**Background**

Travellers and hobby pilots want to take pictures from the air with a machine that goes in a jacket pocket or day bag. We need a small folding quadcopter with a camera, sold as a consumer product. The pilot uses our existing controller (2.4 GHz) and watches the video on a phone (5 GHz).

**Goals**

- Hover for 18 minutes (0.3 h) on one charge.
- Give 5 N of total thrust on a charged battery, for gusts and climbs.
- Take 4K stills and 1080p video. The pilot can aim the camera in flight from level to straight down.
- Hold position by satellite outdoors and by sight of the ground when low.
- Show its heading to the pilot by lights.
- Fold and unfold by hand. The arms stay put in both positions, in flight and in the bag.
- Let the user change the battery without tools, and a broken blade with one hand key.

**Constraints**

- Take-off mass under 250 g, the limit of the lightest legal class.
- Folded, ready for the bag: within 200 x 135 x 85 mm.
- A hard landing puts up to 5 N, twice the weight, on any one foot.
- Dry weather, 0 to 40 °C.
- The battery charges from an ordinary 5 V supply through USB Micro-B. Pictures are stored on a microSD card that the user can take out.
- 60,000 aircraft a year.
- We are a consumer-electronics maker with our own assembly lines and board shop. Suppliers cover plastics, castings, pressed, turned and milled metal, springs, magnets, motors, cells, optics, textiles, printing and packaging.

---

**What the air asks for**

Endurance and the bag pull against each other. Four fixed rotors set two by two inside a 200 x 135 mm plan could be at most 67 mm across. Ideal hover power goes with the inverse of rotor diameter, so 156 mm rotors need 67/156 = 0.43 of the power for the same lift. With 67 mm rotors, 18 minutes would shrink to about 8. So the rotors are 156 mm and the arms fold.

The rotor axes stand 239 mm apart across the aircraft and 166.5 mm apart lengthwise. That leaves about 10 mm between front and rear discs and about 6 mm between a front disc and the body.

**Folding on two storeys**

From hinge to pod edge the arms measure 107 mm (front) and 114 mm (rear). Laid end to end along one side at one height they need 221 mm, more than the bag allows. So they fold at two heights. The rear arms swing forward through 119 degrees under the shoulders. The front arms then swing back through 107 degrees over the hips. A stowed rear blade reaches z = 48 mm and the shoulder floor is at 52 mm, so they clear.

The price is a stance. The front pods sit 24.7 mm higher and need 45 mm legs, while the rear pods land on their own undersides. The aircraft stands about 6.5 degrees nose-up.

**Arms that stay where they are put**

Each arm's eye turns on a 7 mm hollow post of the hull. A boss of the top shell reaches 5 mm into the post's head, so both shells carry the hinge.

In flight the motor's reaction (0.015 N·m) and 1 g of braking on about 22 g of arm (roughly 0.02 N·m) try to turn the arm. An acetal ring with two 45 degree lobes is pressed on the eye by a spring at 18 N. At a mean radius of 4.6 mm that holds 18 x 0.0046 = 0.083 N·m before friction, and I estimate 0.18 N·m with it. At both ends the lobes rest on ramps, so they push the arm against its stop and take up the play. A friction hinge would hold too, but would not seat the arm at a defined angle, which the rotors need.

In a hard landing 5 N at the far edge of a rear pod gives 5 x 114 = 570 N·mm at the hinge. The post, 7 mm outside and 3.56 mm inside, has a section modulus of 31 mm³, so it sees 18 MPa if it works alone. The arm's neck, an inverted channel 9.7 mm deep with a section modulus near 59 mm³, sees about 510 / 59 = 9 MPa. ABS yields near 40 MPa.

**Rotors and motors**

Hover takes about 7.3 mN·m at 5,400 rpm per rotor, or 4 x 0.0073 x 565 = 16.5 W at the shafts. The camera pulls the centre of mass forward, so the front pair works at 8 mN·m against a rating of 9. At the 256 g estimated below that becomes 8.7, still within the rating but with little to spare. On average a rotor hovers at 0.235 x 9.81 / 4 = 0.576 N, so the peak of 15 mN·m gives 0.576 x 15 / 7.3 = 1.18 N at 7,700 rpm.

Brushed motors with gears need no electronic commutation but bring brushes and teeth that wear. I use direct outrunners with a 15.4 x 4 mm stator, wound for 1,700 rpm/V. That gives 60/(2π x 1,700) = 5.6 mN·m per ampere, so the peak takes 2.7 A plus losses, inside the 3.3 A limit. The stator and magnet ring are bought. The base and bell are turned from 6061 so that their bores are true. The headed and ground shaft runs in two flanged 2 x 5 x 2.5 bearings, preloaded by a wave washer.

The blades are PA6-GF30 and pivot on shoulder screws. Spin throws them open, a knock folds them, and a 1.5 mm hexagon key changes them.

**Power**

Two 1,600 mAh cells in series hold 7.4 x 1.6 = 11.8 Wh. At an estimated 31 W in hover and 80% use, that is 0.305 h. A single-cell supply would double the peak current from 14 to 28 A, beyond the 15 A blade contacts.

The pack slides out of the tail and holds by a latch moulded into its lower half. The 1.55 mm above the cells, a tenth of their stack, is room for swelling. The charger and USB Micro-B socket are in the pack, so a spare charges on its own.

**Camera**

A two- or three-axis gimbal steadies better, but every axis adds a motor and a frame to a machine with no grams to spare. One tilt axis meets the aim that is asked for. The camera weighs 7 g and its centre lies about 5 mm off the axis: 0.007 x 9.81 x 5 = 0.34 mN·m, against the servo's rated 6. Travel is 10 degrees up to 90 down. The unit is screwed hard to the hull, so vibration and roll reach the picture.

The tray behind the camera holds the video board, the card and the downward-looking flow camera.

**Mouldings for 60,000 a year**

Shells, deck, arms, covers, camera and battery case are injection-moulded ABS. Walls are 1.0 to 1.1 mm, with draft on most pulled faces and 0.5 mm radii in the inside corners of the main walls. The roots of round bosses are still sharp, where cracks start, and need the same radii before the moulds are cut. Notch edges where the two mould halves shut on each other mostly lean 3.5 degrees. Windows and lenses are polycarbonate. Foam and film are die-cut.

**Boards and wires**

The main board lies on the deck, above the battery. Floor vents and openings in the deck bring it air. The grille in the back has a floor, so it keeps out sun and drips but lets no air through. The satellite receiver sits ahead of the board under the roof.

Each arm carries three motor wires and two for its light. They run round the hinge sleeve at 5.15 mm radius and leave by a notch in the eye that faces into the body at every angle. They end in one keyed plug. The front bundles need a loose bight over the board; I estimate 6 to 9 mm to spare when folded.

**Assembly and service**

The hull takes the lower lenses, the nose light board, the camera unit from below, then the deck, main board and satellite receiver from above. Finished arms drop on their posts, followed by detent rings and springs. The top shell goes down on the springs and eight 1.7 x 8 screws from below close everything, four of them through the hinge posts. Blades and battery come last. For repair, the same eight screws open the body.

**Check against the brief**

*Mass under 250 g: missed on the estimate.* I budgeted 235 g. The pieces add up to 87 body + 54 arms + 20 bells + 13 blades + 7 camera + 67 battery = 248 g, and about 256 g with wires. A first article must be weighed, and grams found, before it is sold in this class. At least 7 g must come out of the hull, top shell and deck by thinner walls, whose strength and filling in the mould have to be worked out.

*Hover, 18 minutes:* missed on the estimate. The 18.3 calculated holds at 235 g; at 256 g hover power grows by (256/235)^1.5 = 1.14, which leaves about 16. At 249 g it takes 31 x (249/235)^1.5 = 33.8 W, so the cells must hold 33.8 x 0.3 / (7.4 x 0.8) = 1.71 Ah at the same weight and size; such cells are still to be found, and the 18 minutes to be flown with them.

*Thrust, 5 N:* missed on the estimate, at 4 x 1.18 = 4.7 N on a charged pack; to be tested. The motors need about 7.1 V for it, so it fades as the pack empties. To stay level, the front pair reaches its peak first, which leaves 4 x 0.576 x 15 / 8 = 4.3 N. For 5 N the peak must rise to 15 x 5 / 4.3 = 17.4 mN·m, at the cost of more heat in the windings. That takes 17.4 / 5.6 = 3.1 A plus losses, too close to the 3.3 A limit, so stronger motors of the same weight are needed, with bridges to match.

*Folded size:* met, at about 179 x 119 x 75 mm against 200 x 135 x 85, with the blades laid back along the arms.

*Folding by hand:* met by estimate, at 0.18 / 0.1 = 1.8 N on the motor. *Arms stay put:* 0.083 N·m before friction against about 0.035; met by calculation, with wear to be tested.

*Camera aim:* met, level to 90 degrees down. *4K and 1080p:* met by the bought module; steadiness to be tested.

*Position hold:* satellite receiver and flow camera are fitted; to be tested.

*Heading lights:* not shown yet. There is one under each arm and two in the nose, but the arm lights are all alike and the nose is hidden from behind. The rear pair needs another colour. The chin and belly lenses are styling only.

*Battery change:* met without tools, by the thumb latch; its bending life is to be tested. *Blade change:* missed as drawn. The 1.5 mm key undoes the screws, but their thread locker would have to be renewed each time, so they need a dry locking patch instead. The patch wears with use, and without it a blade can fly off, so spare blades must come with new screws. *USB Micro-B and microSD:* met by the sockets in pack and tray; the charger must step 5 V up to 8.4 V. *Radio links:* 2.4 and 5 GHz are fitted; range to be tested.

*Landing, 5 N on one foot:* to be tested by drops; 18 MPa calculated at the worst post, before the notch effect at its foot, which has to be worked out.

*0 to 40 °C, dry:* to be tested. I estimate the main board at 80 °C in 40 °C air, against 85 °C for its chips. That is too close for a guess: its cooling must be settled together with the stronger bridges. Nothing is sealed.

*60,000 a year:* 240 aircraft on each of 250 days, which suits the processes chosen; mould cavities and assembly time are still to be calculated.

One more hazard is open: the power button works through firmware, so pulling the pack is the only true isolation. Button and pack both sit at the tail, between the rear rotors, so a watchdog must reset the processor when the firmware hangs, which switches the motors off. It is still to be added and tried.

The model that follows doesn't have the thinner walls, the 1.71 Ah cells, the stronger motors with their bridges and cooling, the boss radii, the blade screws' locking patches, the rear lights' colour or the watchdog yet, and each of them holds up its release.

design.py (build123d, millimetres) builds the pieces and their assembly, and ends with product, the parts list, where each made piece names the folder of its shop programs. Part 1 of 3:

FILE: design.py
"""Folding camera quadcopter: four direct-drive rotors on folding arms, a tilting camera and a slide-in battery."""
from collections import namedtuple
from functools import cache
from math import atan2, cos, degrees, radians, sin, sqrt, tan

from build123d import *

# Mouldings and their screws
WALL, ARM_WALL, CAMERA_WALL, DRAFT, PLAY = 1, 1.1, 1.1, 1, 0.1
PILOT, SHANK_HOLE, WELL, BOSS, WELL_BOSS = 1.4, 2, 3.6, 4, 5.8  # for 1.7 thread-forming screws
SMALL_PILOT, SMALL_HOLE, SMALL_WELL, SMALL_BOSS = 1.15, 1.6, 2.9, 3.2  # for 1.4 thread-forming screws
RIB, CORNER_R = 1, 0.5  # where two walls meet, the inside corner is rounded with half a wall
VESTIGE = 0.5  # the room before a gate, which lies on a small flat where the piece sits in a close seat
SHUT_OFF = 3.5  # the lean of a notch's edges where the two halves of a mould shut on each other beside them

# Body; outlines are the right half, nose to tail, as (x, y, corner radius)
BELLY, HIP_SEAM, SHOULDER_FLOOR, SEAM, CROWN = 18, 30, 52, 58.3, 74.5
CROWN_Y, CROWN_LONG_R, CROWN_CROSS_R = -38, 340, 150
NOSE_Y, TAIL_Y, TAIL_RAKE = -105.5, 58.5, 18
SEAM_LINE = [(-107, 64.9), (-100, SEAM), (-24.5, SEAM), (2, HIP_SEAM)]  # (y, z)
NOSE_CORNER, CHEEK_CORNER, SHOULDER_CORNER = (21.5, NOSE_Y), (35.2, -88.5), (38.8, -35)
CANOPY_LOW = [(*NOSE_CORNER, 6), (*CHEEK_CORNER, 6), (*SHOULDER_CORNER, 4), (19.2, -20.8, 2), (19, 48.5, 3)]
CANOPY_HIGH = [(21.7, -104.8, 6), (34.6, -84.2, 6), (38.1, -35.3, 4), (18.8, -21.3, 2), (18.6, 43, 3)]
CANOPY_TOP, EDGE_R = 76, 1.2
BROW = (-105.2, 66.2, 28)  # y, z and slope of the bevel over the nose
WAIST = 26.4
FLANK = [(WAIST, -30, 0), (WAIST, 26, 6), (18.8, 62, 0)]
LEDGE_Z, LEDGE_FALL = 59.5, 0.065  # at y = 0, and per mm toward the tail
HIPS = [(22, -0.5, 0), (43, 16, 4), (43, 31.5, 6), (38.5, 42.5, 8), (20.5, TAIL_Y, 2.5)]
HIP_ROOF, HIP_FLOOR = (46.4, 0.16), (21.5, 0.15)  # ridge height and fall; x where the floor starts to rise, and its rise
SHOULDERS = [(21.2, -105.1, 6), (35.1, -88.4, 6), (*SHOULDER_CORNER, 4), (23, -23.6, 0)]
CHIN = (-100.6, 57.2, 18.4)  # y, z and slope of the underside of the nose
TUB = [(23.4, -72.5, 4), (26.9, 3, 0), (26.9, 14, 0)]
TUB_RISE, TUB_EDGE_R = (-29, 16), 3  # y where the belly starts to rise toward the nose, and its slope
BAY_HALF, BAY_REAR, BAY_ROOF = 17.9, -35, 37.8
SPINE_HALF, SPINE_RISE, SPINE_Y = 14.7, 0.3, (-101.5, 45)
CHANNEL_HALF, CHANNEL_FLOOR, CHANNEL_END = 11.8, [(-104, 0.4), (-40, 0.6), (19, 2)], 25  # floor: y, depth under the crown
GRILLE_Y, GRILLE_LONG, GRILLE_PITCH, GRILLE_SLOT, GRILLE_END_SLOT, GRILLE_DEEP = 2.5, 25, 2.8, 1.8, 3.4, 0.7
EYE_POCKET = [(3.2, 3.9), (7.7, 1.4), (16.8, 1.4), (19, 7.6), (12.5, 8.4), (4.4, 7.4)]  # along the nose facet, and up from the seam
EYE_AT, EYE_DEPTH, EYE_LEAN, EYE_SEAT_D = (28.6, -94.6, 62.9), 0.8, 5, 4.4
LENS_STEM, GLUE_GAP, CHIN_LENS = 2.4, 0.15, (0, -101.6, 59.6)
BELLY_LENS_D, BELLY_SEAT_D, BELLY_LENS_AT, LENS_PANEL, PANEL_DEEP = 4.6, 5.8, (8.2, 21), (26, 10), 0.3
VENT, VENT_FRAME, VENT_Y, VENT_PITCH = (22.4, 4.2), (31, 6.4), -8.5, 14.5
SKID_X, SKID_Y, SKID_HIGH = 18.2, (33, 50), 2
NOTCH_WIDE, NOTCH_Y, DISH_WIDE, DISH_DEEP = 14.4, 40, 3.5, 0.4
NOSE_SCREW, TAIL_SCREW = (29, -79.5, 56.6), (24, 47.5, 29)  # x, y and height of the seat under the head
NOSE_BOARD, NOSE_BOARD_Y, NOSE_FORK_X, NOSE_WIRE_X, RAIL_X = (61, 5.8, 0.6), -86.7, 18, (-12, -9.6), 14
GUSSET_X, GUSSET_Y, GUSSET_FOOT = (10, 32), (-30.8, -29.5), 24.5  # it backs the folded front arm's stop
SOCKET_PLAY = {"nose": 0.5, "front": 0.2, "rear": 0.3, "tail": 0.5}  # of the top shell's bosses in the hull: the front posts locate it, and the other sockets are wider
PILOT_ENDS = (67, 69.8, 39.9, 39.9)  # how high the top shell's screw holes reach, nose to tail

# Arms, drawn along +x from the hinge with the outer side at +y and the pod's underside at z = 0
Arm = namedtuple("Arm", "hinge base heading fold length offset slope root outer inner ramp step window screw leg webs inlet")
FRONT = Arm(hinge=(31, -47.5), base=45, heading=-20.6, fold=107, length=95.9, offset=3.7, slope=0.07, root=8.5,
            outer=[(0, 3.6), (15.5, 9.2)], inner=[(0, -1.8), (24, -1.8)], ramp=(9.5, 19.5), step=(14, 21.5), window=50, screw=32, leg=45, webs=(40, 90, 145), inlet=0)
REAR = Arm(hinge=(33, 26), base=20.3, heading=29.6, fold=119, length=102.5, offset=5.9, slope=0, root=3.2,
           outer=[(0, 5.6), (20, 11.4)], inner=[(0, -1.4), (19.5, 2.4), (27, 0.4)], ramp=(17, 17.5), step=(17.5, 27.5), window=53, screw=33.5, leg=0, webs=(54, 100, 145), inlet=14)
ARM_WIDE, ARM_DEEP, ARM_CAMBER, RAMP_SLOPE = 11, 15.4, 1.1, 35
ROOT_HIGH, EYE_R, EYE_ROOF, SLEEVE_D, NECK_WALL, NECK_ROOF, NECK_END = 9.7, 6.9, 1.9, 9.2, 1.9, 3.4, 21
POST_D, POST_ROOT, POST_OVER, POST_FLOOR, SLOT_PLAY = 7, 0.4, 5.3, 2.4, 0.3  # the post stands POST_OVER above the eye
RING_D, RING_FLAT, RING_FLOOR, RING_RIM, RING_LIFT = 10.8, 5.2, 0.9, 2.3, 0.25  # the gate lies on the flat; at either stop the detent ring stands RING_LIFT above the eye
LOBE_TIP, LOBE_HIGH, LOBE_RAMP, VALLEY_DEEP = 0.9, 0.85, 45, 0.9
EAR_WIDE, EAR_R, GUIDE_WIDE, GUIDE_R = 2, 6.9, 4.6, (5.6, 8)
SPRING_WIRE, SPRING_D, SPRING_COILS, SPRING_FREE, SPRING_FITTED = 0.8, 9, 2, 9.5, 4.7  # 18 N at a stop, 20.5 N between
WIRE_R, WIRE_LOW, WIRE_PITCH, WIRE_NOTCH = 5.15, 1.6, 0.82, -145  # the wires lie round the sleeve and leave the eye so many degrees from the arm
POD_R, POD_RIM, POD_FLOOR, POD_RECESS_R = 11, 10.8, 7.6, 9.7
POD_SCREW = (1.5, 6.6)
MOTOR_BOSS, MOTOR_FLOOR, MOTOR_SCREW_LONG, WASHER_HEAD = 4.8, 1.9, 4, 4.2  # the pod's floor under the motor's screws
GATE_FLAT = 9.3  # from the pod's axis to a flat on the cover's rim, where the gate's vestige has 0.6 of room
LEG_AT, LEG_TOP, LEG_TIP = 4.8, (9.4, 8), (4.8, 4.2)
SPIGOT_WIDE, SPIGOT_FROM = 8.6, 2.7
WINDOW, LIGHT_BOARD, LIGHT_PIN_X, LIGHT_PIN = (17.4, 5.4), (22, 7, 0.6), 9.2, 1
LIGHT_PAD = (-6.2, 1.2)
ANTENNA, ANTENNA_DOWN = (2.6, 0.4, 24), 4

# Motors, from the underside of the base
BASE_D, BASE_THICK, TUBE_D, TUBE_TOP, STATOR_SEAT_D, STATOR_Z = 15, 2, 6.6, 8, 7.4, 4
MOTOR_PCD, M16, M16_PITCH, WIRE_SLOT, WIRE_SLOT_R, LEAD_IN, BELL_EDGE = 11, 1.6, 0.35, 4, 4.4, 0.15, 0.3
STATOR_D, SLOTS, POLES, MAGNET_BORE, MAGNET_THICK, MAGNET_Z = 15.4, 9, 12, 15.9, 0.7, (4, 8.5)
BELL_D, BELL_BORE, BELL_STEP_D, BELL_Z, BELL_WEB, BELL_TOP = 20.4, 19.2, 18.4, 3.6, 9.8, 12.2
BELL_SLOT, BELL_SLOT_R, BELL_SLOT_SPAN, BELL_SLOT_AT = 4.4, 6.4, 14, (56, 124, 236, 304)
SHAFT_D, SHAFT_HEAD_D, SHAFT_END, SHAFT_PRESS, SHAFT_PLAY = 2, 3, -1.9, 0.04, 0.01
BEARING_D, BEARING_WIDE, FLANGE_D, FLANGE_THICK, INNER_RING_D, BEARING_PRESS = 5, 2.5, 6.2, 0.6, 3.1, 0.01  # MF52ZZ
CLIP_GROOVE, GROOVE_WIDE, CLIP_THICK, CLIP_Z = 1.5, 0.5, 0.4, -1  # DIN 6799 size 1.5
WAVE_FITTED = 0.15  # the wave washer takes up the end play and keeps the bearings preloaded

# Blades, along +x from the pivot with the leading edge at +y
PIVOT_R, HUB_D, HUB_HIGH, HUB_FLOOR, END_PLAY = 5.6, 8, 6.3, 2.5, 0.15
PIVOT_BORE, PIVOT_SINK = 3.15, 2  # the countersink takes the thread's run-out
SHOULDER_D, HEAD_D, HEAD_HIGH, SOCKET_AF, SOCKET_DEEP = 3, 4.4, 1.3, 1.5, 1.5
BLADE = [(2.4, 2, 4.6, -2.2, 3.2, 1.8), (6, 3.6, 5.4, -4.9, 2.5, 1.6), (12, 5.6, 6.5, -8, 1.5, 1.25), (20, 6.7, 7.2, -10.4, 1, 1.1),  # x, leading y and z, trailing y and z, thickness
         (30, 6.6, 7.1, -11.5, 1.2, 1), (42, 5.9, 6.7, -11.2, 2, 0.95), (54, 5.1, 6.4, -9.7, 3.3, 0.9), (64, 3.8, 6.2, -7.5, 4.4, 0.9), (72.4, 1.8, 6, -4.2, 5.2, 0.85)]
BLADE_SHARES = [k / 8 for k in range(9)]  # of the chord
BLADE_EDGE = 0.7  # blunt enough to fill
BLADE_CAMBER, BLADE_SWING = 0.035, (-121.5, 131)  # an anticlockwise blade swings until it meets its partner
STOW_SPLAY = 4
ROTOR_ANGLES = {"front right": 52.5, "front left": 120.5, "rear right": 124.5, "rear left": 56.5}

# Camera and its yoke
TILT_Y, TILT_Z = -107, 36
CAMERA_WIDE, CAMERA_LOW, CAMERA_HIGH, CAMERA_FRONT, CAMERA_BACK, CAMERA_R = 26, -5.8, 14.6, -11.8, 9, 4  # from the tilt axis
LENS_AT, LENS_D = (-6.2, 5), 8.2
CAMERA_SCREW, CAMERA_JOINT, MODULE_SIDE, MODULE_Y, CRADLE_X = (6, 11.7), 4.6, 8.6, (-9, -4.4), (-0.3, 2.6)
TRUNNION_D, TRUNNION_BORE, TRUNNION_END, COLLAR_D, TRUNNION_PLAY = 7.6, 5.4, 15.2, 9.4, 0.2  # the trunnions run in damping grease
SERVO_X, SERVO_THICK, SERVO_Z = (-6, 9.8), 6.4, (-3.2, 10)
SPLINE_D, SPLINE_ROOT, SPLINE_TEETH, SPLINE_LONG, DRIVE_HUB = 2.8, 2.4, 9, 2.8, 4.9  # the servo's output stub
CHEEK_R, CHEEK_X, CHEEK_REAR = 11, (13.9, 19.9), -84
CAP_D, CAP_X, LUG_WIDE, LUG_X, LUG_POCKET_R = 18, (18.7, 23.2), 4, (17.7, 18.7), 10.1
TRAY_HALF, TRAY_Y = 17.4, (-95.2, -38)
CHEEK_SCREWS = [(16.5, -114, 40.5), (16.3, -88, 38.4)]  # x, y and height of the seat
MOUNT_SCREWS, MOUNT_PAD = [(14.4, -58.6), (14.4, -41.4)], (14.4, -70)
FLOW_Y, FLOW_SIDE, FLOW_HIGH, FLOW_LENS = -75, 8, 4.4, 6
PLATE_HOLE, PLATE_PITCH, PLATE_ROWS = 1.6, 7.5, [(13, -85.5, 5), (8.3, -78, 5)]  # rows: x, first y and count
LOUVRE, LOUVRE_Y, LOUVRE_PITCH, LOUVRES = (1.2, 15), -57.5, 2.6, 5
PLATE_SLIT, PLATE_SLIT_X, PLATE_GROOVE, PLATE_GROOVE_Y, FLOW_BEZEL = (1.2, 3), 4.5, (20, 1.2, 0.3), -86, 8.6
VIDEO_BOARD, VIDEO_Y, VIDEO_Z, VIDEO_SCREWS, CARD_Y = (31, 23, 1), -72.9, 31.6, [(-12.5, -79), (12.5, -64)], -77.9
CARD, CARD_OUT, CARD_PUSH, CARD_SOCKET_X, CARD_GAP, CARD_NOTCH, NAIL_SCOOP = (15, 11, 1), 1, 1, (1.6, 15.3), 0.15, 11.9, (8, 1)  # a locked microSD stands CARD_OUT proud
SHIELD, SHIELD_Y, SPREADER, SPREADER_R, SPREADER_Y = (16, 7, 1.8), -65.9, (20, 29, 0.3), 2, -55.3
VIDEO_COAX, VIDEO_ANTENNA_Y, VIDEO_LEAD, BAY_VENT, BAY_VENT_Y = (-11.5, -83), -91.5, (8, -67), (22, 30), -54.8

# Battery, deck and boards
PACK_HALF, PACK_Z, PACK_FRONT, PACK_PROUD, PACK_WALL, PACK_PLAY = 18, (20.7, 41.7), -22, 1.3, 1, 0.3
PACK_NOSE, RIDGE_WIDE, RIDGE_HIGH, LAMP_HOLE = (1.4, 30), 0.5, 0.3, (7, -14.2, 1.6)  # nose: depth and angle of its lead-in; hole: x, y and diameter
TONGUE_X, TONGUE_Y, TONGUE_HIGH, BED_HALF, BED_END = 9, (57.2, 58.2), 1.5, 13.2, 34
CELL, CELL_Y, CELL_Z = (32, 60, 7.7), 23.5, 23.75  # a tenth of the stack's height is left free above it for swelling
CUSHION, CUSHION_Y, LINER = (26, 6, 2), (-2, 49), (31, 19.4, 0.25)
LATCH_HALF, LATCH_Y, BARB_Y, BARB_HIGH, BARB_PLAY, LATCH_LIFT, LATCH_STOP_X, THUMB_Y = 11, (36, 54.9), 52, 1.3, 0.2, 5.4, (5.2, 6.8), 48.5
PACK_BOARD, PACK_BOARD_Y, PACK_BOARD_Z = (33, 13, 0.8), -14.2, 28.8
SOCKET, CONTACT_PITCH, CONTACT_Z, USB_X = (10, 6.5, 4.4), 5, 31.8, 10.8
BLOCK_THICK, CONTACT_BLADE, CONTACT_LEAD_IN, POCKET_LOW = 4.6, (0.6, 6.2, 2.8), 0.4, 30
DECK_Y, DECK_FOOT, DECK_SCREWS = (-28.3, 55.3), 26, [(16, -31.3), (22.6, 13)]
FLARE_Y, FLARE, RUNNER_X, GUIDE_Y, BUTTON_STOP_X = 46, 10, (16.2, 17.2), (-15.5, -11.5), (2.8, 3.8)  # the roof rises FLARE degrees toward the mouth
DECK_ARCHES, ARCH_HIGH, DECK_VENT = [(-10.5, 8), (18, 46)], 12.5, (9.5, 12.5)
DECK_VENT_ROWS = {-8: (-11, 0, 11), 6: (-11, 0, 11), 20: (-11, 0, 11), 34: (-7, 7)}  # y, and each x
GPS_Y, GPS_SIDE, PLINTH_TOP, PLINTH_HOLE, TAPE_THICK, TAPE_SIDE, TAPE_R = -50, 20, 53, 12, 1, 18, 1.5
MAIN_BOARD = [(21, -35.5, 2), (21, 35, 2), (14, 45.5, 2)]
MAIN_Z, MAIN_THICK, MAIN_SCREWS, CONTACT_Y = 45.8, 0.8, [(16.5, -24.5), (15.5, 33)], -25.7
MAIN_POSTS = [(0, 39.5), (17.2, 3), (-17.2, 3)]
ARM_PLUG, ARM_PLUG_X, ARM_PLUG_Y, ARM_PLUG_PITCH = (3.4, 9, 4.3), 18.9, (-7.9, 21.6), 1.5  # Molex Pico-SPOX
PLUGS = {"Video plug": (10.5, -32.5, 4), "Satellite plug": (0, -32.5, 6), "Servo plug": (-9.5, -32.5, 3), "Nose plug": (-16.6, -32.5, 2)}  # x, y and ways; JST SH
ANTENNA_PAD, BAROMETER_AT, BAROMETER_FOAM = (17.6, -31.8), (0, 13.5), (6, 6, 4)
CELL_PAD_X, CELL_PAD_Y = (-6.9, -2.3, 2.3, 6.9), -11
SWITCH_Y, PLUNGER_LONG, SWITCH_TRAVEL = 43.5, 2.8, 0.3
BUTTON_Z, BUTTON, BUTTON_IDLE, BUTTON_PROUD, BUTTON_FLANGE = 48.4, (8, 3.6), 0.4, 0.9, (WALL + 0.42, WALL + 1.5)  # flange: its faces, in from the tail

DECK_ROOF = PACK_Z[1] + PACK_PLAY
MAIN_TOP = MAIN_Z + MAIN_THICK
PACK_SEAM = HIP_SEAM
TRAY_Z = TILT_Z - CHEEK_R
BUTTON_Y = SWITCH_Y + PLUNGER_LONG + BUTTON_IDLE
SHAFT_SHOULDER = TUBE_TOP + FLANGE_THICK + WAVE_FITTED
RING_TRAVEL = LOBE_HIGH - RING_LIFT
CARD_Z = VIDEO_Z + VIDEO_BOARD[2] + 0.3
SPREADER_Z = VIDEO_Z - SHIELD[2] - SPREADER[2]
SHOULDER_LONG, BLADE_THREAD = HUB_FLOOR + END_PLAY, BELL_TOP - BELL_WEB


def slope(angle):
    return tan(radians(angle))


def pair(*spots):
    """Each spot on the right, then on the left."""
    return [(side * x, *rest) for x, *rest in spots for side in (1, -1)]


def plan(corners, symmetric=True):
    """A flat outline through (x, y, radius) corners, anticlockwise."""
    corners = corners + [(-x, y, r) for x, y, r in corners[::-1] if symmetric]
    with BuildSketch() as outline:
        Polygon(*[c[:2] for c in corners], align=None)
        for x, y, radius in corners:
            if radius:
                fillet(outline.vertices().sort_by_distance((x, y, 0))[0], radius)
    return outline.face()


def oblong(wide, long, radius=0, at=(0, 0)):
    with BuildSketch() as outline:
        with Locations(at):
            if 2 * radius >= min(wide, long):
                SlotOverall(max(wide, long), min(wide, long), rotation=90 * (long > wide))
            elif radius:
                RectangleRounded(wide, long, radius)
            else:
                Rectangle(wide, long)
    return outline.face()


def shrunk(face, by):
    return Face(face.outer_wire().offset_2d(-by, kind=Kind.INTERSECTION)) if by else face


def slab(face, z0, z1, lean=DRAFT):
    """The outline at z0, drawn up or down to z1 and narrowing by lean degrees a side."""
    with BuildPart() as prism:
        extrude(face.moved(Location((0, 0, z0))), z1 - z0, dir=(0, 0, 1))
        if lean:
            draft(prism.faces().filter_by(lambda f: abs(f.normal_at().Z) < 0.5), Plane((0, 0, z0), z_dir=(0, 0, z1 - z0)), lean)
    return prism.part


def block(x, y, z):
    """A box between two values of each of x, y and z."""
    return Solid.make_box(*(abs(b - a) for a, b in (x, y, z)), Plane((min(x), min(y), min(z))))


def pad(x, y, z0, z1, lean=0.6):
    """A rib or window between two values of x and y at z0, narrowing toward z1."""
    return slab(oblong(abs(x[1] - x[0]), abs(y[1] - y[0]), at=(sum(x) / 2, sum(y) / 2)), z0, z1, lean)


def post(x, y, d, z0, z1, lean=0.6):
    """A boss or cored hole, d across at z0 and narrowing toward z1; a negative lean widens it."""
    axis, high = Plane((x, y, z0), x_dir=(1, 0, 0), z_dir=(0, 0, z1 - z0)), abs(z1 - z0)
    return Solid.make_cone(d / 2, d / 2 - high * slope(lean), high, axis) if lean else Solid.make_cylinder(d / 2, high, axis)


def rod(d, x0, x1):
    """A cylinder along x."""
    return Solid.make_cylinder(d / 2, abs(x1 - x0), Plane((min(x0, x1), 0, 0), x_dir=(0, 1, 0), z_dir=(1, 0, 0)))


def across(profile, x0, x1):
    """A (y, z) profile drawn along x."""
    return Solid.extrude(Face(Wire.make_polygon([(x0, y, z) for y, z in profile])), (x1 - x0, 0, 0))


def turned(profile):
    """An (r, z) profile revolved about z."""
    with BuildPart() as round_part:
        with BuildSketch(Plane.XZ):
            Polygon(*profile, align=None)
        revolve(axis=Axis.Z)
    return round_part.part


def facing(point, normal, inset=0):
    """A cutting plane whose normal points into the material that stays."""
    return Plane(Vector(point) + Vector(normal).normalized() * inset, z_dir=normal)


def rim_of(faces):
    """The edges round a patch of faces."""
    return ShapeList(e for f in faces for e in f.edges() if sum(e in g.edges() for g in faces) == 1)


def corners(part, way):
    """The edges at which two faces of a part meet at over 40 degrees: its outside (1) or inside (-1) corners."""
    sides = {}
    for face in part.faces():
        for edge in face.edges():
            sides.setdefault(edge, []).append(face.normal_at(edge @ 0.5))
    return ShapeList(e for e, (a, *b) in sides.items() if b and a.get_angle(b[0]) > 40 and way * a.cross(b[0]).dot(e % 0.5) > 0)


def level(z):
    """Picks the edges that lie at this height."""
    return lambda edge: all(abs((edge @ t).Z - z) < 0.01 for t in (0, 0.5, 1))


def lying_on(shape):
    """Picks the edges that lie on this shape."""
    return lambda edge: all(shape.distance_to(edge @ t) < 0.01 for t in (0, 0.5, 1))


def eased(room, mouth):
    """The room inside a moulding, with every corner rounded but those of its open side at the height mouth."""
    with BuildPart() as hollow:
        add(room)
        fillet(corners(hollow.part, 1).filter_by(level(mouth), reverse=True), CORNER_R)
    return hollow.part


def rooted(rib, ground):
    """A rib or boss with a fillet round its root, where it stands on the ground; the ground itself is left out."""
    with BuildPart() as standing:
        add([rib, ground])
        fillet(corners(standing.part, -1), CORNER_R)
        add(ground, mode=Mode.SUBTRACT)
    return standing.part


def mirrored(shape, plane=Plane.YZ):
    with BuildPart() as other_hand:
        add(shape)
        mirror(about=plane, mode=Mode.REPLACE)
    return other_hand.part


def both(shape):
    return [shape, mirrored(shape)]


# ---------------------------------------------------------------- body

def crown_z(y):
    return CROWN - CROWN_LONG_R + sqrt(CROWN_LONG_R ** 2 - (y - CROWN_Y) ** 2)


def tail_plane(way, inset, aft=0):
    """The raked tail, above (1) or below (-1) the seam."""
    return facing((0, TAIL_Y + aft, HIP_SEAM), (0, -1, -way * slope(TAIL_RAKE)), inset)


def over_seam():
    return across([*SEAM_LINE, (70, HIP_SEAM), (70, 90), (SEAM_LINE[0][0], 90)], -60, 60)


def arch(inset):
    """All that lies under the arched back and the bevel over the nose."""
    with BuildPart() as back:
        with BuildSketch(Plane.XZ.offset(-CROWN_Y)):
            with Locations((0, CROWN - CROWN_CROSS_R)):
                Circle(CROWN_CROSS_R - inset)
            with Locations((0, CROWN - 15)):
                Rectangle(100, 60, mode=Mode.INTERSECT)
        hub = Axis((0, CROWN_Y, CROWN - CROWN_LONG_R), (1, 0, 0))
        revolve(back.pending_faces[0].rotate(hub, -20), axis=hub, revolution_arc=36)
        y, z, angle = BROW
        split(bisect_by=facing((0, y, z), (0, slope(angle), -1), inset))
        fillet(back.edges().filter_by(lambda e: abs(e.center().X) < 1 and e.center().Z > z).sort_by(Axis.Y)[0], 5 - inset)
    return back.part


@cache
def canopy(inset):
    """Nose, shoulders and spine under the arched back."""
    with BuildPart() as skin:
        low, high = shrunk(plan(CANOPY_LOW), inset), shrunk(plan(CANOPY_HIGH), inset)
        loft([low.moved(Location((0, 0, SEAM))), high.moved(Location((0, 0, CANOPY_TOP)))], ruled=True)
        add(arch(inset), mode=Mode.INTERSECT)
        if inset in (0, WALL):
            fillet(rim_of(skin.faces().filter_by(lambda f: f.normal_at().Z > 0.7)), CORNER_R if inset else EDGE_R)
        extrude(low.moved(Location((0, 0, SEAM))), 5, dir=(0, 0, -1))
    return skin.part


def flank_block(narrower, inset):
    """The flanks, up to the ledge on which the canopy stands."""
    with BuildPart() as flanks:
        add(slab(shrunk(plan(FLANK), narrower), HIP_SEAM, 64))
        split(bisect_by=facing((0, 0, LEDGE_Z), (0, -LEDGE_FALL, -1), inset))
        split(bisect_by=tail_plane(1, inset + 0.4))
    return flanks.part


@cache
def top_skin(inset):
    with BuildPart() as flanks:
        add(flank_block(inset, inset))
        if inset == WALL:
            fillet(corners(flanks.part, 1).filter_by(lambda e: e.center().Y > 0).filter_by(level(HIP_SEAM), reverse=True), CORNER_R)
        if not inset:
            fillet(flanks.faces().sort_by(Axis.Z)[-1].edges().filter_by(lambda e: abs(e.center().X) > 10), EDGE_R)
    with BuildPart() as back:
        add(canopy(inset))
        if not inset:
            flat = flank_block(EDGE_R + PLAY, 0)
            add(flat)
            fillet(corners(back.part, -1).filter_by(lying_on(flat.faces().sort_by(Axis.Z)[-1])), CORNER_R)
    with BuildPart() as hips:
        add(slab(shrunk(plan(HIPS), inset), HIP_SEAM, 48, 3))
        for side in (1, -1):
            split(bisect_by=facing((0, 0, HIP_ROOF[0]), (-side * HIP_ROOF[1], 0, -1), inset))
        if inset in (0, WALL):
            fillet(hips.edges().filter_by(lambda e: min(v.Z for v in e.vertices()) > 35 and abs(e.center().X) > 1), CORNER_R if inset else 1)
        split(bisect_by=tail_plane(1, inset))
    with BuildPart() as skin:
        add([back.part, flanks.part, hips.part])
        if not inset:
            fillet(corners(skin.part, -1).filter_by(lambda e: e.center().Z < HIP_ROOF[0] and abs(e.center().X) > PACK_HALF), CORNER_R)
    return skin.part


@cache
def hull_skin(inset):
    with BuildPart() as shoulders:
        add(slab(shrunk(plan(SHOULDERS), inset - 7 * slope(DRAFT)), SEAM + 7, SHOULDER_FLOOR + inset))
        y, z, angle = CHIN
        split(bisect_by=facing((0, y, z), (0, slope(angle), 1), inset))
        split(bisect_by=facing((0, y, z), (0, 0.95, 1), inset))
        sweep_back = (CHEEK_CORNER[1] - NOSE_CORNER[1]) / (CHEEK_CORNER[0] - NOSE_CORNER[0])
        for side in (1, -1):
            split(bisect_by=facing((side * CHEEK_CORNER[0], CHEEK_CORNER[1], z - 0.1), (-side * sweep_back * slope(angle), slope(angle), 1), inset))
        if inset == WALL:
            fillet(corners(shoulders.part, 1).filter_by(lambda e: e.center().Z < SEAM and abs(e.center().X) > WAIST), CORNER_R)
    with BuildPart() as tub:
        add(slab(shrunk(plan(TUB), inset), SEAM, BELLY + inset))
        split(bisect_by=facing((0, TUB_RISE[0], BELLY), (0, slope(TUB_RISE[1]), 1), inset))
        keel = tub.edges().filter_by(lambda e: abs(e.center().X) < 1 and abs(e.center().Y - TUB_RISE[0]) < 1)
        fillet(keel, 12 - inset)
        fillet(tub.edges().filter_by(lambda e: max(v.Z for v in e.vertices()) < 35 and abs(e.center().X) > 1), TUB_EDGE_R - inset)
    with BuildPart() as hips:
        add(slab(shrunk(plan(HIPS), inset), HIP_SEAM, BELLY + inset, 3))
        for side in (1, -1):
            split(bisect_by=facing((side * HIP_FLOOR[0], 0, BELLY), (-side * HIP_FLOOR[1], 0, 1), inset))
        split(bisect_by=tail_plane(-1, inset))
        if inset == WALL:
            fillet(corners(hips.part, 1).filter_by(lambda e: abs(e.center().X) > HIP_FLOOR[0] + 1).filter_by(level(HIP_SEAM), reverse=True), CORNER_R)
    with BuildPart() as skin:
        add([shoulders.part, tub.part, hips.part])
        bay = slab(oblong(2 * (BAY_HALF + inset + 0.3), 50, at=(0, BAY_REAR + inset - 25)), BELLY - 1, BAY_ROOF + inset)
        add(bay, mode=Mode.SUBTRACT)
        if inset == WALL:
            fillet(corners(skin.part, 1).filter_by(lying_on(bay)), CORNER_R)
        if not inset:
            fillet(corners(skin.part, -1).filter_by(lambda e: e.center().Y < SEAM_LINE[2][0]), CORNER_R)
    return skin.part


def arm_place(arm, side):
    return Location((side * arm.hinge[0], arm.hinge[1], arm.base), (0, 0, arm.heading if side > 0 else 180 - arm.heading))


def drawn_side(arm):
    """The side of the aircraft that takes the arm as drawn; the other takes its mirror image."""
    return -1 if arm is FRONT else 1


def eye_top(arm):
    return arm.base + arm.root + ROOT_HIGH


def spring_foot(arm):
    return eye_top(arm) + RING_LIFT + RING_FLOOR


def arm_slots(arm, upper):
    """The room that an arm's neck sweeps in one shell. Its two ends are the arm's stops."""
    spin = lambda p, angle: Vector(*p).rotate(Axis.Z, angle)
    (a, b), (c, d) = [Vector(*p) for p in arm.outer[:2]], [spin(p, -arm.fold) for p in arm.inner[:2]]
    fan = [c, c + (d - c).normalized() * 24, spin((28, 0), -arm.fold * 0.7), spin((28, 0), -arm.fold * 0.2), a + (b - a).normalized() * 24, a]
    outline = plan([(p.X, p.Y, 0) for p in fan], symmetric=False)
    low, high = arm.root - SLOT_PLAY, arm.root + ROOT_HIGH + SLOT_PLAY
    with BuildPart() as slot:
        if upper:
            add([slab(shrunk(outline, -0.02), 0, high), post(0, 0, 2 * EYE_R + 0.5, 0, high, DRAFT)])
        else:
            add([slab(shrunk(outline, -0.07 - (high - low) * slope(SHUT_OFF)), high, low, SHUT_OFF), post(0, 0, 2 * EYE_R + 0.4, low, high, -DRAFT)])
    return both(slot.part.moved(arm_place(arm, drawn_side(arm))))


def battery_mouth(upper):
    half, (low, high) = PACK_HALF + PACK_PLAY, PACK_Z
    return pad((-half, half), (46, 64), HIP_SEAM - (0.1 if upper else -0.1), high + PACK_PLAY if upper else low - PLAY, DRAFT)


def eye_plane():
    """On the right nose facet: x along it, z outward."""
    along = (Vector(*CHEEK_CORNER) - Vector(*NOSE_CORNER)).normalized()
    return Plane((*NOSE_CORNER, SEAM), x_dir=along, z_dir=(along.Y, -along.X, 0))


def eye_floor(depth):
    """The floor of the right eye pocket, or a plane parallel to it."""
    eye = eye_plane()
    return facing(eye.origin, eye.z_dir + Vector(0, 0, slope(EYE_LEAN)), -depth)


def eye_pocket(reach=110):
    """What the right-hand slide forms as it draws toward the nose: the pocket, the seat of the lens and its hole."""
    x, y, z = EYE_AT
    corners = [eye_plane().from_local_coords(corner) for corner in EYE_POCKET]
    with BuildPart() as pocket:
        add(slab(plan([(c.X, c.Z, 0.8) for c in corners], symmetric=False), 85, reach, 0), rotation=(90, 0, 0))
        split(bisect_by=eye_floor(EYE_DEPTH))
        add(along_y(post(x, z, EYE_SEAT_D, -y, -y - 4, 0)), mode=Mode.SUBTRACT)
        add([along_y(post(x, z, EYE_SEAT_D, -y, -y + 4, 0)), along_y(post(x, z, LENS_STEM, -y, -y - 4.5, 0))])
    return pocket.part


def button_hole(reach=56):
    with BuildPart() as hole:
        with BuildSketch(Plane.XZ.offset(-reach)):
            with Locations((0, BUTTON_Z)):
                SlotOverall(BUTTON[0] + 0.4, BUTTON[1] + 0.4)
        extrude(amount=reach - 49)
    return hole.part


def channel(inset):
    """The trough along the spine, which deepens toward the grille."""
    floor = [(y, crown_z(y) - depth - inset) for y, depth in CHANNEL_FLOOR]
    with BuildPart() as trough:
        with BuildSketch(Plane.YZ):
            with BuildLine():
                ThreePointArc(*floor)
                Polyline(floor[2], (CHANNEL_END, crown_z(CHANNEL_END) + 0.6 - inset), (CHANNEL_END, 80), (floor[0][0], 80), floor[0])
            make_face()
        extrude(amount=CHANNEL_HALF + inset, both=True)
    return trough.part


def grille_patch():
    return slab(oblong(2 * CHANNEL_HALF - 1, GRILLE_LONG + 3.6, 2, (0, GRILLE_Y)), 64, 76, 0)


def grille_slots():
    """They have a floor, which keeps rain and sun off the main board."""
    inner = [((k - 1.5) * GRILLE_PITCH, GRILLE_SLOT) for k in range(4)]
    outer = [(side * (2 * GRILLE_PITCH + (GRILLE_PITCH - GRILLE_SLOT + GRILLE_END_SLOT) / 2), GRILLE_END_SLOT) for side in (1, -1)]
    return [slab(oblong(wide, GRILLE_LONG, 0.4, (x, GRILLE_Y)), 64, 76, 0) & channel(GRILLE_DEEP) for x, wide in inner + outer]


def shell_screws():
    """x, y, the seat under the head, and where hull and top shell meet."""
    hinges = [(*arm.hinge, eye_top(arm) + SLOT_PLAY - POST_FLOOR, eye_top(arm) + SLOT_PLAY) for arm in (FRONT, REAR)]
    return pair((*NOSE_SCREW, NOSE_SCREW[2] + WALL), *hinges, (*TAIL_SCREW, TAIL_SCREW[2] + WALL))


def ring_guides(arm):
    """The seat of a hinge's spring, and the two channels in which the detent ring's ears slide."""
    seat, low, half, slot = spring_foot(arm) + SPRING_FITTED, eye_top(arm) + SLOT_PLAY, GUIDE_WIDE / 2, (EAR_WIDE + PLAY) / 2
    with BuildPart() as guides:
        add(post(0, 0, SPRING_D + 0.2, seat, low + 11, -0.6))
        add(post(0, 0, POST_D + 0.2, seat, low + 11, 0.6), mode=Mode.SUBTRACT)
        with PolarLocations(0, 2):
            add(pad((-half, half), GUIDE_R, low, low + 11, -0.5))
            add(pad((-slot - 0.03, slot + 0.03), (GUIDE_R[0] - 0.4, EAR_R + 1.5 * PLAY), low, low + RING_RIM + RING_TRAVEL + 0.4, 0.5), mode=Mode.SUBTRACT)
    return guides.part


def gusset():
    roof = block((0, 40), (CROWN_Y + 2, CROWN_Y + 14), (SEAM, 80)) - arch(WALL - 0.02)
    with BuildPart() as rib:
        add(rooted(pad(GUSSET_X, GUSSET_Y, SEAM, 76, -0.5), roof))
        split(bisect_by=facing((GUSSET_FOOT, 0, SEAM), (0.8, 0, 1)))
    return rib.part


@cache
def make_top_shell():
    with BuildPart() as inside:  # bosses, ribs and pads
        for x, y, seat, joint in shell_screws():
            add(post(x, y, BOSS, joint, 76, -0.6))
        for arm in (FRONT, REAR):
            with Locations(*[(x, y, 0) for x, y in pair(arm.hinge)]):
                add(ring_guides(arm))
        add(both(gusset()))
        add([channel(WALL), grille_patch() & channel(GRILLE_DEEP + WALL)])
        with BuildPart(mode=Mode.PRIVATE) as eye_pad:
            with BuildSketch(eye_plane().offset(1)):
                with Locations((1.5, 0)):
                    Rectangle(18.5, 16, align=Align.MIN)
            extrude(amount=-6)
            split(bisect_by=eye_floor(EYE_DEPTH + WALL + 0.2))
            x, y, z = EYE_AT
            add(pad((x - EYE_SEAT_D / 2 - WALL, x + EYE_SEAT_D / 2), (y - 6, y + 1.7), z - EYE_SEAT_D / 2 - WALL, CROWN, -0.6))
        add(both(eye_pad.part))
        add(top_skin(WALL / 2), mode=Mode.INTERSECT)
    with BuildPart() as spine:
        with BuildSketch(Plane.XZ.offset(-CROWN_Y)):
            with Locations((0, CROWN + SPINE_RISE)):
                Trapezoid(2 * SPINE_HALF + 1, 1.25, 52, align=(Align.CENTER, Align.MAX))
        hub = Axis((0, CROWN_Y, CROWN - CROWN_LONG_R), (1, 0, 0))
        revolve(spine.pending_faces[0].rotate(hub, -15), axis=hub, revolution_arc=27)
        split(bisect_by=facing((0, SPINE_Y[0], crown_z(SPINE_Y[0]) - 0.9), (0, 0.6, -1)))
        split(bisect_by=facing((0, SPINE_Y[1], crown_z(SPINE_Y[1])), (0, -1, -0.6)))
    with BuildPart() as trim:  # the grille's frame and the lip across the front of the trough
        add(grille_patch())
        add(slab(oblong(2 * CHANNEL_HALF - 3.4, GRILLE_LONG + 1, 0.8, (0, GRILLE_Y)), 64, 76, 0), mode=Mode.SUBTRACT)
        add(block((-CHANNEL_HALF - 0.2, CHANNEL_HALF + 0.2), (SPINE_Y[0] + 0.6, SPINE_Y[0] + 1.8), (64, 76)))
        add(channel(0.3), mode=Mode.INTERSECT)
        add(channel(WALL).moved(Location((0, 0, WALL + 0.45))), mode=Mode.SUBTRACT)
    with BuildPart() as shell:
        add(top_skin(0))
        add(top_skin(WALL), mode=Mode.SUBTRACT)
        add([inside.part, spine.part])
        add(channel(0), mode=Mode.SUBTRACT)
        add(trim.part)
        add(grille_slots(), mode=Mode.SUBTRACT)
        add(over_seam() + [post(x, y, BOSS + 1, joint, joint + 3, 0) for x, y, seat, joint in shell_screws()], mode=Mode.INTERSECT)
        add([*arm_slots(FRONT, True), *arm_slots(REAR, True), battery_mouth(True)], mode=Mode.SUBTRACT)
        add([*both(eye_pocket()), button_hole()], mode=Mode.SUBTRACT)
        add([post(x, y, PILOT, joint, min(joint + 9.5, PILOT_ENDS[k // 2])) for k, (x, y, seat, joint) in enumerate(shell_screws())], mode=Mode.SUBTRACT)
    return shell.part


def hull_wells():
    """What the outer half of the mould sinks into the hull: screw wells and the seat of the chin lens."""
    wells = [post(x, y, WELL - 0.2, seat, seat - 14, -0.6) for x, y, seat, joint in shell_screws()]
    return [*wells, post(*CHIN_LENS[:2], EYE_SEAT_D, CHIN_LENS[2], 54, -0.6)]


def vent_rows():
    return [(0, VENT_Y + k * VENT_PITCH) for k in (-1, 0, 1)]


def bay_vent(z):
    """Lets the camera unit's plugs, and the video board's warm air, up into the hull."""
    return slab(oblong(*BAY_VENT, 3, (0, BAY_VENT_Y)), z, z + WALL, 0)


def nose_fork():
    """The nose board's notch rides in this rib's slot."""
    x, slot, top = (NOSE_FORK_X - 0.7, NOSE_FORK_X + 0.7), (NOSE_BOARD_Y - NOSE_BOARD[2] - PLAY, NOSE_BOARD_Y + PLAY), EYE_AT[2]
    with BuildPart() as fork:
        add(pad(x, (slot[0] - 1.3, slot[1] + 1.3), top, SHOULDER_FLOOR, -0.5))
        add(hull_skin(WALL / 2), mode=Mode.INTERSECT)
        add(pad((0, 30), slot, top - NOSE_BOARD[1] / 2 + 0.7, top, -0.5), mode=Mode.SUBTRACT)
    return fork.part


def notch_outline(wider):
    return oblong(NOTCH_WIDE + 2 * wider, 40 + 2 * wider, NOTCH_WIDE + wider, (0, NOTCH_Y + 20))


def thumb_notch():
    """The notch for the latch's pad, with a shallow dish round it."""
    with BuildPart() as notch:
        loft([notch_outline(DISH_WIDE).moved(Location((0, 0, BELLY))), notch_outline(-0.5).moved(Location((0, 0, BELLY + DISH_DEEP)))], ruled=True)
        add(slab(notch_outline(0), BELLY - 1, PACK_Z[0], 0))
    return notch.part


def lens_panel(wider, z0, z1):
    return slab(oblong(LENS_PANEL[0] + 2 * wider, LENS_PANEL[1] + 2 * wider, LENS_PANEL[1], (0, BELLY_LENS_AT[1])), z0, z1, 0)


def hinge_post(arm):
    """The top shell's boss reaches down into its head, so that both shells carry it."""
    seat, joint, top, r = arm.base + arm.root, eye_top(arm) + SLOT_PLAY, eye_top(arm) + POST_OVER, POST_D / 2
    side = lambda z: r - (z - seat) * slope(0.5)
    bore = lambda z: (BOSS + SOCKET_PLAY["front" if arm is FRONT else "rear"]) / 2 + (z - joint) * slope(0.6)
    return turned([(0, seat), (r + POST_ROOT, seat), (r, seat + POST_ROOT), (side(top), top - 0.3), (side(top) - 0.3, top), (bore(top) + 0.3, top), (bore(top), top - 0.3), (bore(joint), joint), (0, joint)])

@cache
def make_hull():
    floor, rail = BELLY + WALL, PACK_Z[0] - PLAY
    with BuildPart() as inside:
        for x, y, seat, joint in shell_screws()[:2] + shell_screws()[-2:]:
            add(post(x, y, WELL_BOSS + 0.4, joint + 0.6, joint - 12, -0.6))
        for x, y in pair(*DECK_SCREWS):
            add(post(x, y, BOSS, DECK_FOOT, BELLY, -0.6))
        add([post(x, y, SLEEVE_D, REAR.base + REAR.root, BELLY, -0.6) for x, y in pair(REAR.hinge)])
        add([post(x, y, 2 * (EYE_R + PLAY), FRONT.base + FRONT.root - SLOT_PLAY / 2, SHOULDER_FLOOR, 0) for x, y in pair(FRONT.hinge)])  # a thicker floor under the front posts
        for x in (RAIL_X, -RAIL_X):
            add(block((x - RIB / 2, x + RIB / 2), (PACK_FRONT - 4, TAIL_Y), (BELLY, rail)))
        add(block((-RAIL_X, RAIL_X), (BARB_Y + BARB_PLAY, TAIL_Y), (BELLY, rail)))
        add([slab(oblong(VENT_FRAME[0] + 2, VENT_FRAME[1] + 2, 2, at), BELLY, floor + 0.6, 0) for at in vent_rows()])
        add([post(x, y, BELLY_LENS_D + 3.4, BELLY, floor + 0.8, 0) for x, y in pair(BELLY_LENS_AT)])
        add([lens_panel(WALL, BELLY, floor + PANEL_DEEP), slab(notch_outline(DISH_WIDE), BELLY, floor + 0.25, 0)])
        add(post(*CHIN_LENS[:2], EYE_SEAT_D + 2 * WALL, CHIN_LENS[2] + 1.8, 54, -0.6))
        add(hull_skin(WALL / 2), mode=Mode.INTERSECT)
    with BuildPart() as hull:
        add(hull_skin(0))
        add(hull_skin(WALL), mode=Mode.SUBTRACT)
        add(over_seam(), mode=Mode.SUBTRACT)
        add([*arm_slots(FRONT, False), *arm_slots(REAR, False), battery_mouth(False)], mode=Mode.SUBTRACT)
        add(inside.part)
        add([post(x, y, SLEEVE_D, FRONT.base + FRONT.root, SHOULDER_FLOOR + WALL / 2, 0) for x, y in pair(FRONT.hinge)])
        for arm in (FRONT, REAR):
            with Locations(*pair((*arm.hinge, 0))):
                add(hinge_post(arm))
        add(both(nose_fork()))
        for x in (SKID_X, -SKID_X):
            add(across([(SKID_Y[0], BELLY + 0.3), (SKID_Y[0] + 5, BELLY - SKID_HIGH), (SKID_Y[1] - 2, BELLY - SKID_HIGH), (SKID_Y[1], BELLY + 0.3)], x - 0.8, x + 0.8))
        add([*hull_wells(), thumb_notch(), lens_panel(0, BELLY, BELLY + PANEL_DEEP)], mode=Mode.SUBTRACT)
        for x, y, seat, joint in shell_screws():
            add(post(x, y, SHANK_HOLE, seat, joint, 0), mode=Mode.SUBTRACT)
        for end, screws in (("nose", shell_screws()[:2]), ("tail", shell_screws()[-2:])):
            add([post(x, y, BOSS + SOCKET_PLAY[end], joint, joint + 1, 0) for x, y, seat, joint in screws], mode=Mode.SUBTRACT)
        add([post(x, y, PILOT, DECK_FOOT, DECK_FOOT - 5) for x, y in pair(*DECK_SCREWS)], mode=Mode.SUBTRACT)
        for at in vent_rows():
            add([slab(oblong(*VENT_FRAME, 1.5, at), BELLY, BELLY + 0.6, 30), slab(oblong(*VENT, 0.5, at), BELLY, rail, 0)], mode=Mode.SUBTRACT)
        for x, y in pair(BELLY_LENS_AT):
            add([post(x, y, BELLY_SEAT_D, BELLY, BELLY + 0.8, 0), post(x, y, BELLY_LENS_D - 1, BELLY, rail, 0)], mode=Mode.SUBTRACT)
        add(post(*CHIN_LENS[:2], LENS_STEM, CHIN_LENS[2], CHIN_LENS[2] + 2, 0), mode=Mode.SUBTRACT)
        add([post(x, y, SHANK_HOLE, BAY_ROOF, BAY_ROOF + WALL, 0) for x, y in pair(*MOUNT_SCREWS)], mode=Mode.SUBTRACT)
        add(bay_vent(BAY_ROOF), mode=Mode.SUBTRACT)
    return hull.part


def lens(stem, head, long, seat):
    """A domed lens whose head sits on z = 0, with a flat for the gate, and whose stem is glued in."""
    with BuildPart() as dome:
        with BuildSketch(Plane.XZ):
            with BuildLine():
                Polyline((head / 2, 0.5), (head / 2, 0), (stem / 2, 0), (stem / 2, 0.3 - long), (stem / 2 - 0.3, -long), (0, -long), (0, 0.5 + 3 / head))
                TangentArc((0, 0.5 + 3 / head), (head / 2, 0.5), tangent=(1, 0))
            make_face()
        revolve(axis=Axis.Z)
        split(bisect_by=Plane.YZ.offset(seat / 2 - VESTIGE), keep=Keep.BOTTOM)
    return dome.part


def make_nose_lens():
    return lens(LENS_STEM - GLUE_GAP, EYE_SEAT_D - 0.5, 1.8, EYE_SEAT_D)


def make_belly_lens():
    """These two and the chin lens only imitate range sensors."""
    return lens(BELLY_LENS_D - 1 - GLUE_GAP, BELLY_LENS_D + 0.9, 1.6, BELLY_SEAT_D)


def make_nose_board():
    """Stands across the nose with a lamp behind each eye."""
    with BuildPart() as board:
        with BuildSketch():
            RectangleRounded(*NOSE_BOARD[:2], 1)
            with Locations(*pair((NOSE_FORK_X, -NOSE_BOARD[1] / 2))):
                Circle(1, mode=Mode.SUBTRACT)
        extrude(amount=NOSE_BOARD[2])
    return board.part


def make_power_button():
    """Drawn along +y from the tip of its stem."""
    at = Location((0, -BUTTON_Y, -BUTTON_Z))
    rake = lambda inset, way: facing(at.position + Vector(0, TAIL_Y, HIP_SEAM), (0, -way, -way * slope(TAIL_RAKE)), way * inset)
    with BuildPart() as flange:
        with BuildSketch(Plane.XZ):
            SlotOverall(BUTTON[0] + 2.4, BUTTON[1] + 2.2)
        extrude(amount=-9)
        split(bisect_by=rake(BUTTON_FLANGE[0], 1))
        split(bisect_by=rake(BUTTON_FLANGE[1], -1))
    with BuildPart() as button:
        with BuildSketch(Plane.XZ):
            SlotOverall(*BUTTON)
        extrude(amount=-9)
        split(bisect_by=rake(-BUTTON_PROUD, 1))
        split(bisect_by=rake(WALL + 1, -1))
        add(flange.part)
        with BuildSketch(Plane.XZ):
            Circle(1)
        extrude(amount=-4.2, taper=-0.6)
    return button.part


# ---------------------------------------------------------------- arms

@cache
def arm_plan(side_points, length, offset):
    outer, inner = side_points
    with BuildSketch() as outline:
        Polygon(*inner, (length, offset - ARM_WIDE / 2), (length, offset + ARM_WIDE / 2), *outer[::-1], align=None)
        Circle(EYE_R)
        with Locations((length, offset)):
            Circle(POD_R)
        fillet(vertices().filter_by_position(Axis.X, length - POD_R, length - 5), 7)
        fillet(vertices().filter_by_position(Axis.X, 12, 30), 4)
    return outline.face()


def arm_prism(arm, inset):
    return slab(shrunk(arm_plan((tuple(arm.outer), tuple(arm.inner)), arm.length, arm.offset), inset), 0, 26)


def underside(arm, x):
    return max(arm.length - POD_R - 2 - x, 0) * arm.slope


def slant(arm, ends, z, way, inset):
    """The plane of a ramp that crosses the arm from ends[0] on its outer side to ends[1] on its inner."""
    outward = Vector(ARM_WIDE, ends[1] - ends[0], 0).normalized() * slope(RAMP_SLOPE)
    return facing((ends[0], arm.offset + ARM_WIDE / 2, z), Vector(0, 0, way) - outward, -inset)


def under_arm(arm, lift):
    """All that lies under the arm, whose underside is raised by lift."""
    knee = arm.length - POD_R - 2
    with BuildPart() as root:
        add(block((-12, 45), (-15, 25), (-50, arm.root + lift)))
        split(bisect_by=slant(arm, arm.ramp, arm.root, -1, lift))
    with BuildPart() as below:
        with BuildSketch(Plane.XZ.offset(15)):
            Polygon((-12, -50), (130, -50), (130, lift), (knee, lift), (5, underside(arm, 5) + lift), (-12, underside(arm, 5) + lift), align=None)
        extrude(amount=-40)
        add(root.part)
    return below.part


def under_roof(arm, drop):
    """All that lies under the arm's cambered top and the motor's seat, both lowered by drop."""
    top, half = underside(arm, -12) + ARM_DEEP - drop, ARM_WIDE / 2 + 1
    with BuildPart() as step:
        add(block((-14, 45), (-20, 25), (arm.root + ROOT_HIGH - drop, 40)))
        split(bisect_by=slant(arm, arm.step, arm.root + ROOT_HIGH, 1, drop))
    with BuildPart() as roof:
        with BuildSketch(Plane.YZ.offset(-12)):
            with BuildLine():
                y, edge = arm.offset, top - ARM_CAMBER
                ThreePointArc((y - half, edge), (y, top), (y + half, edge))
                Polyline((y + half, edge), (y + 18, edge), (y + 18, -20), (y - 18, -20), (y - 18, edge), (y - half, edge))
            make_face()
        extrude(amount=140, dir=(1, 0, -arm.slope))
        add(step.part, mode=Mode.SUBTRACT)
        r, floor = POD_RECESS_R + drop, POD_FLOOR - drop
        pilot = [(BASE_D / 2 + PLAY, floor), (BASE_D / 2 + PLAY, floor + 0.8), (r, floor + 0.8)] if not drop else [(r, floor)]
        with Locations((arm.length, arm.offset)):
            add(turned([(0, floor), *pilot, (r, POD_RIM - drop), (POD_R + 0.1 + drop / 2, POD_RIM - drop), (POD_R + 9.1 + drop / 2, POD_RIM + 10 - drop), (0, POD_RIM + 10)]), mode=Mode.SUBTRACT)
    return roof.part


def cover_screws(arm):
    """x, y and the seat under each head."""
    pod = [(arm.length + POD_SCREW[0], arm.offset + side * POD_SCREW[1]) for side in (1, -1)]
    return [(x, y, underside(arm, x) + 1.7) for x, y in [(arm.screw, arm.offset), *pod]]


def window_place(arm):
    return Location((arm.window, arm.offset, underside(arm, arm.window)), (0, degrees(atan2(arm.slope, 1)), 0))


def motor_screw_spots():
    return [(MOTOR_PCD / 2 * cos(radians(a)), MOTOR_PCD / 2 * sin(radians(a))) for a in (0, 120, 240)]


def wire_notch(arm):
    return pad((4.7, 9), (-2.3, 2.3), arm.root, arm.root + ROOT_HIGH - NECK_ROOF, SHUT_OFF).rotate(Axis.Z, WIRE_NOTCH)


def hinge_bore(arm):
    return post(0, 0, POST_D + 2 * PLAY, arm.root, arm.root + ROOT_HIGH, 0.5)


def lobe(deep):
    """A wedge along +x that hangs from the detent ring's underside, z = 0, with its ramps drawn down to deep."""
    half = lambda depth: LOBE_TIP / 2 + (LOBE_HIGH - depth) / slope(LOBE_RAMP)
    return across([(-half(0), 0), (-half(deep), -deep), (half(deep), -deep), (half(0), 0)], POST_D / 2 - 0.6, RING_D)


def cam_valley(arm):
    """A lobe rests on one of its ramps when the arm is open, and on the other when it is folded."""
    with BuildPart() as valley:
        with BuildSketch(Plane.XZ):
            Rectangle(RING_D, VALLEY_DEEP, align=(Align.MIN, Align.MAX))
        revolve(axis=Axis.Z, revolution_arc=180 - arm.fold)
        add([lobe(RING_LIFT + VALLEY_DEEP).moved(Location((0, 0, RING_LIFT), (0, 0, angle))) for angle in (0, 180 - arm.fold)])
        add(post(0, 0, RING_D + 3 * PLAY, -VALLEY_DEEP, 0, 0), mode=Mode.INTERSECT)
    return valley.part


def arm_room(arm):
    """The channel inside an arm, with round corners from the neck to the pod."""
    with BuildPart() as room:
        add(arm_prism(arm, ARM_WALL))
        add(under_roof(arm, ARM_WALL), mode=Mode.INTERSECT)
        fillet(corners(room.part, 1).filter_by(lambda e: e.center().X > arm.screw).filter_by(level(0), reverse=True), CORNER_R)
    return room.part


@cache
def arm_shell(front):
    arm = FRONT if front else REAR
    top, pod = arm.root + ROOT_HIGH, (arm.length, arm.offset)
    with BuildPart() as inside:  # the neck's thicker walls, the sleeve with its webs, bosses, and the ribs that hold the light board down
        across_arm, way = (-2 * EYE_R, 3 * EYE_R), arm_prism(arm, NECK_WALL) & under_roof(arm, NECK_WALL)
        add(pad((EYE_R - 0.9, NECK_END), across_arm, arm.root + ARM_WALL + 2 * PLAY, 26, -0.6) - way)
        add([pad((0, EYE_R + 3), across_arm, top - NECK_ROOF, 26, -0.6), post(0, 0, 2 * EYE_R, top - EYE_ROOF, top, 0)])
        add([pad((SLEEVE_D / 2 - 0.4, 2 * EYE_R), (-ARM_WALL / 2, ARM_WALL / 2), arm.root + ARM_WALL + 2 * PLAY, top, -0.5).rotate(Axis.Z, angle) for angle in arm.webs])
        add(arm_prism(arm, ARM_WALL / 2), mode=Mode.INTERSECT)
        add(post(0, 0, SLEEVE_D, arm.root, top, -0.5))
        add([post(x, y, BOSS - 0.4, seat + ARM_WALL, 24, -0.6) for x, y, seat in cover_screws(arm)])
        add([post(arm.length + x, arm.offset + y, MOTOR_BOSS, POD_FLOOR - MOTOR_FLOOR, POD_FLOOR, 0) for x, y in motor_screw_spots()])
        for along in (-LIGHT_PIN_X, LIGHT_PIN_X):
            for side in (1, -1):
                x = arm.window + along
                add(pad((x - RIB / 2, x + RIB / 2), (arm.offset + side * 1.9, arm.offset + side * 5), underside(arm, x) + 2 * ARM_WALL + LIGHT_BOARD[2] + 0.06, 24, -0.5))
        add(under_roof(arm, ARM_WALL / 2), mode=Mode.INTERSECT)
    with BuildPart() as shell:
        add(arm_prism(arm, 0))
        add(under_roof(arm, 0), mode=Mode.INTERSECT)
        add(under_arm(arm, 0), mode=Mode.SUBTRACT)
        fillet(corners(shell.part, -1).filter_by(level(POD_FLOOR + 0.8)), CORNER_R)
        add(arm_room(arm), mode=Mode.SUBTRACT)
        add(inside.part)
        add(hinge_bore(arm), mode=Mode.SUBTRACT)
        add(post(0, 0, POST_D + 2 * (POST_ROOT + PLAY), arm.root, arm.root + 1, 45), mode=Mode.SUBTRACT)
        add([post(x, y, PILOT, seat + ARM_WALL, seat + ARM_WALL + 6) for x, y, seat in cover_screws(arm)], mode=Mode.SUBTRACT)
        add(wire_notch(arm), mode=Mode.SUBTRACT)
        with Locations((*pod, POD_FLOOR - MOTOR_FLOOR)):
            add(post(0, 0, FLANGE_D + 0.2, 0, MOTOR_FLOOR, 0), mode=Mode.SUBTRACT)
            add([post(x, y, M16 + 0.2, 0, MOTOR_FLOOR, 0) for x, y in motor_screw_spots()], mode=Mode.SUBTRACT)
            add(slab(oblong(3.2, WIRE_SLOT, 1, (-7.4, 0)), 0, MOTOR_FLOOR + 2, 0), mode=Mode.SUBTRACT)
        heading = arm_place(arm, drawn_side(arm)).orientation.Z
        with Locations((0, 0, top)):
            with PolarLocations(0, 2, 90 - heading + arm.fold):
                add(cam_valley(arm), mode=Mode.SUBTRACT)
    return shell.part


def leg(arm, inset):
    """The landing leg, or the room inside it."""
    at = (arm.length + LEG_AT, arm.offset)
    (a, b), (c, d) = LEG_TOP, LEG_TIP
    rise = 2 * bool(inset)
    with BuildPart() as strut:
        loft([oblong(a - 2 * inset, b - 2 * inset, 2.2 - inset, at).moved(Location((0, 0, rise))),
              oblong(c - 2 * inset, d - 2 * inset, 1.6 - inset, at).moved(Location((0, 0, 2 * inset - arm.leg)))], ruled=True)
        if not inset:
            fillet(strut.faces().sort_by(Axis.Z)[0].edges(), 0.8)
    return strut.part


def leg_spigot(arm):
    """The leg's outer walls go on up to the pod's floor, so that the pod bears a knock on the foot."""
    at, top = (arm.length + LEG_AT, arm.offset), POD_FLOOR - ARM_WALL - PLAY
    with BuildPart() as spigot:
        add(slab(oblong(LEG_TOP[0], SPIGOT_WIDE, 2.6, at), ARM_WALL, top, 0.5))
        add(slab(oblong(LEG_TOP[0] - 2 * ARM_WALL, SPIGOT_WIDE - 2 * ARM_WALL, 1.4, at), ARM_WALL, top, -0.5), mode=Mode.SUBTRACT)
        split(bisect_by=facing((arm.length + SPIGOT_FROM, 0, ARM_WALL), (1, 0, -slope(DRAFT))))
    return spigot.part


def cover_wells(arm):
    return [post(x, y, WELL - 0.1, seat, seat - 2.5, 0) for x, y, seat in cover_screws(arm)]


@cache
def arm_cover(front):
    arm = FRONT if front else REAR
    with BuildPart() as cover:
        add(arm_prism(arm, ARM_WALL + PLAY))
        add(under_arm(arm, ARM_WALL), mode=Mode.INTERSECT)
        add([post(x, y, WELL_BOSS - 0.3, seat - 1.2, seat + ARM_WALL, 0) & arm_prism(arm, ARM_WALL + PLAY) for x, y, seat in cover_screws(arm)])
        add(under_arm(arm, 0), mode=Mode.SUBTRACT)
        add(post(0, 0, 2 * EYE_R + 0.6, 0, 20, 0), mode=Mode.SUBTRACT)
        if arm.leg:
            add([leg(arm, 0), leg_spigot(arm)])
            add(leg(arm, ARM_WALL), mode=Mode.SUBTRACT)
        split(bisect_by=facing((0, arm.offset - GATE_FLAT, 0), (0, 1, -slope(DRAFT))))
        add(cover_wells(arm), mode=Mode.SUBTRACT)
        add([post(x, y, SHANK_HOLE, seat, seat + ARM_WALL, 0) for x, y, seat in cover_screws(arm)], mode=Mode.SUBTRACT)
        add(slab(oblong(WINDOW[0] + 0.4, WINDOW[1] + 0.2, WINDOW[1], (arm.window + 0.6 * arm.slope, arm.offset)), 0, 12, 0), mode=Mode.SUBTRACT)
    return cover.part


def make_front_left_arm():
    return arm_shell(True)


def make_front_right_arm():
    return mirrored(arm_shell(True), Plane.XZ)


def make_rear_right_arm():
    return arm_shell(False)


def make_rear_left_arm():
    return mirrored(arm_shell(False), Plane.XZ)
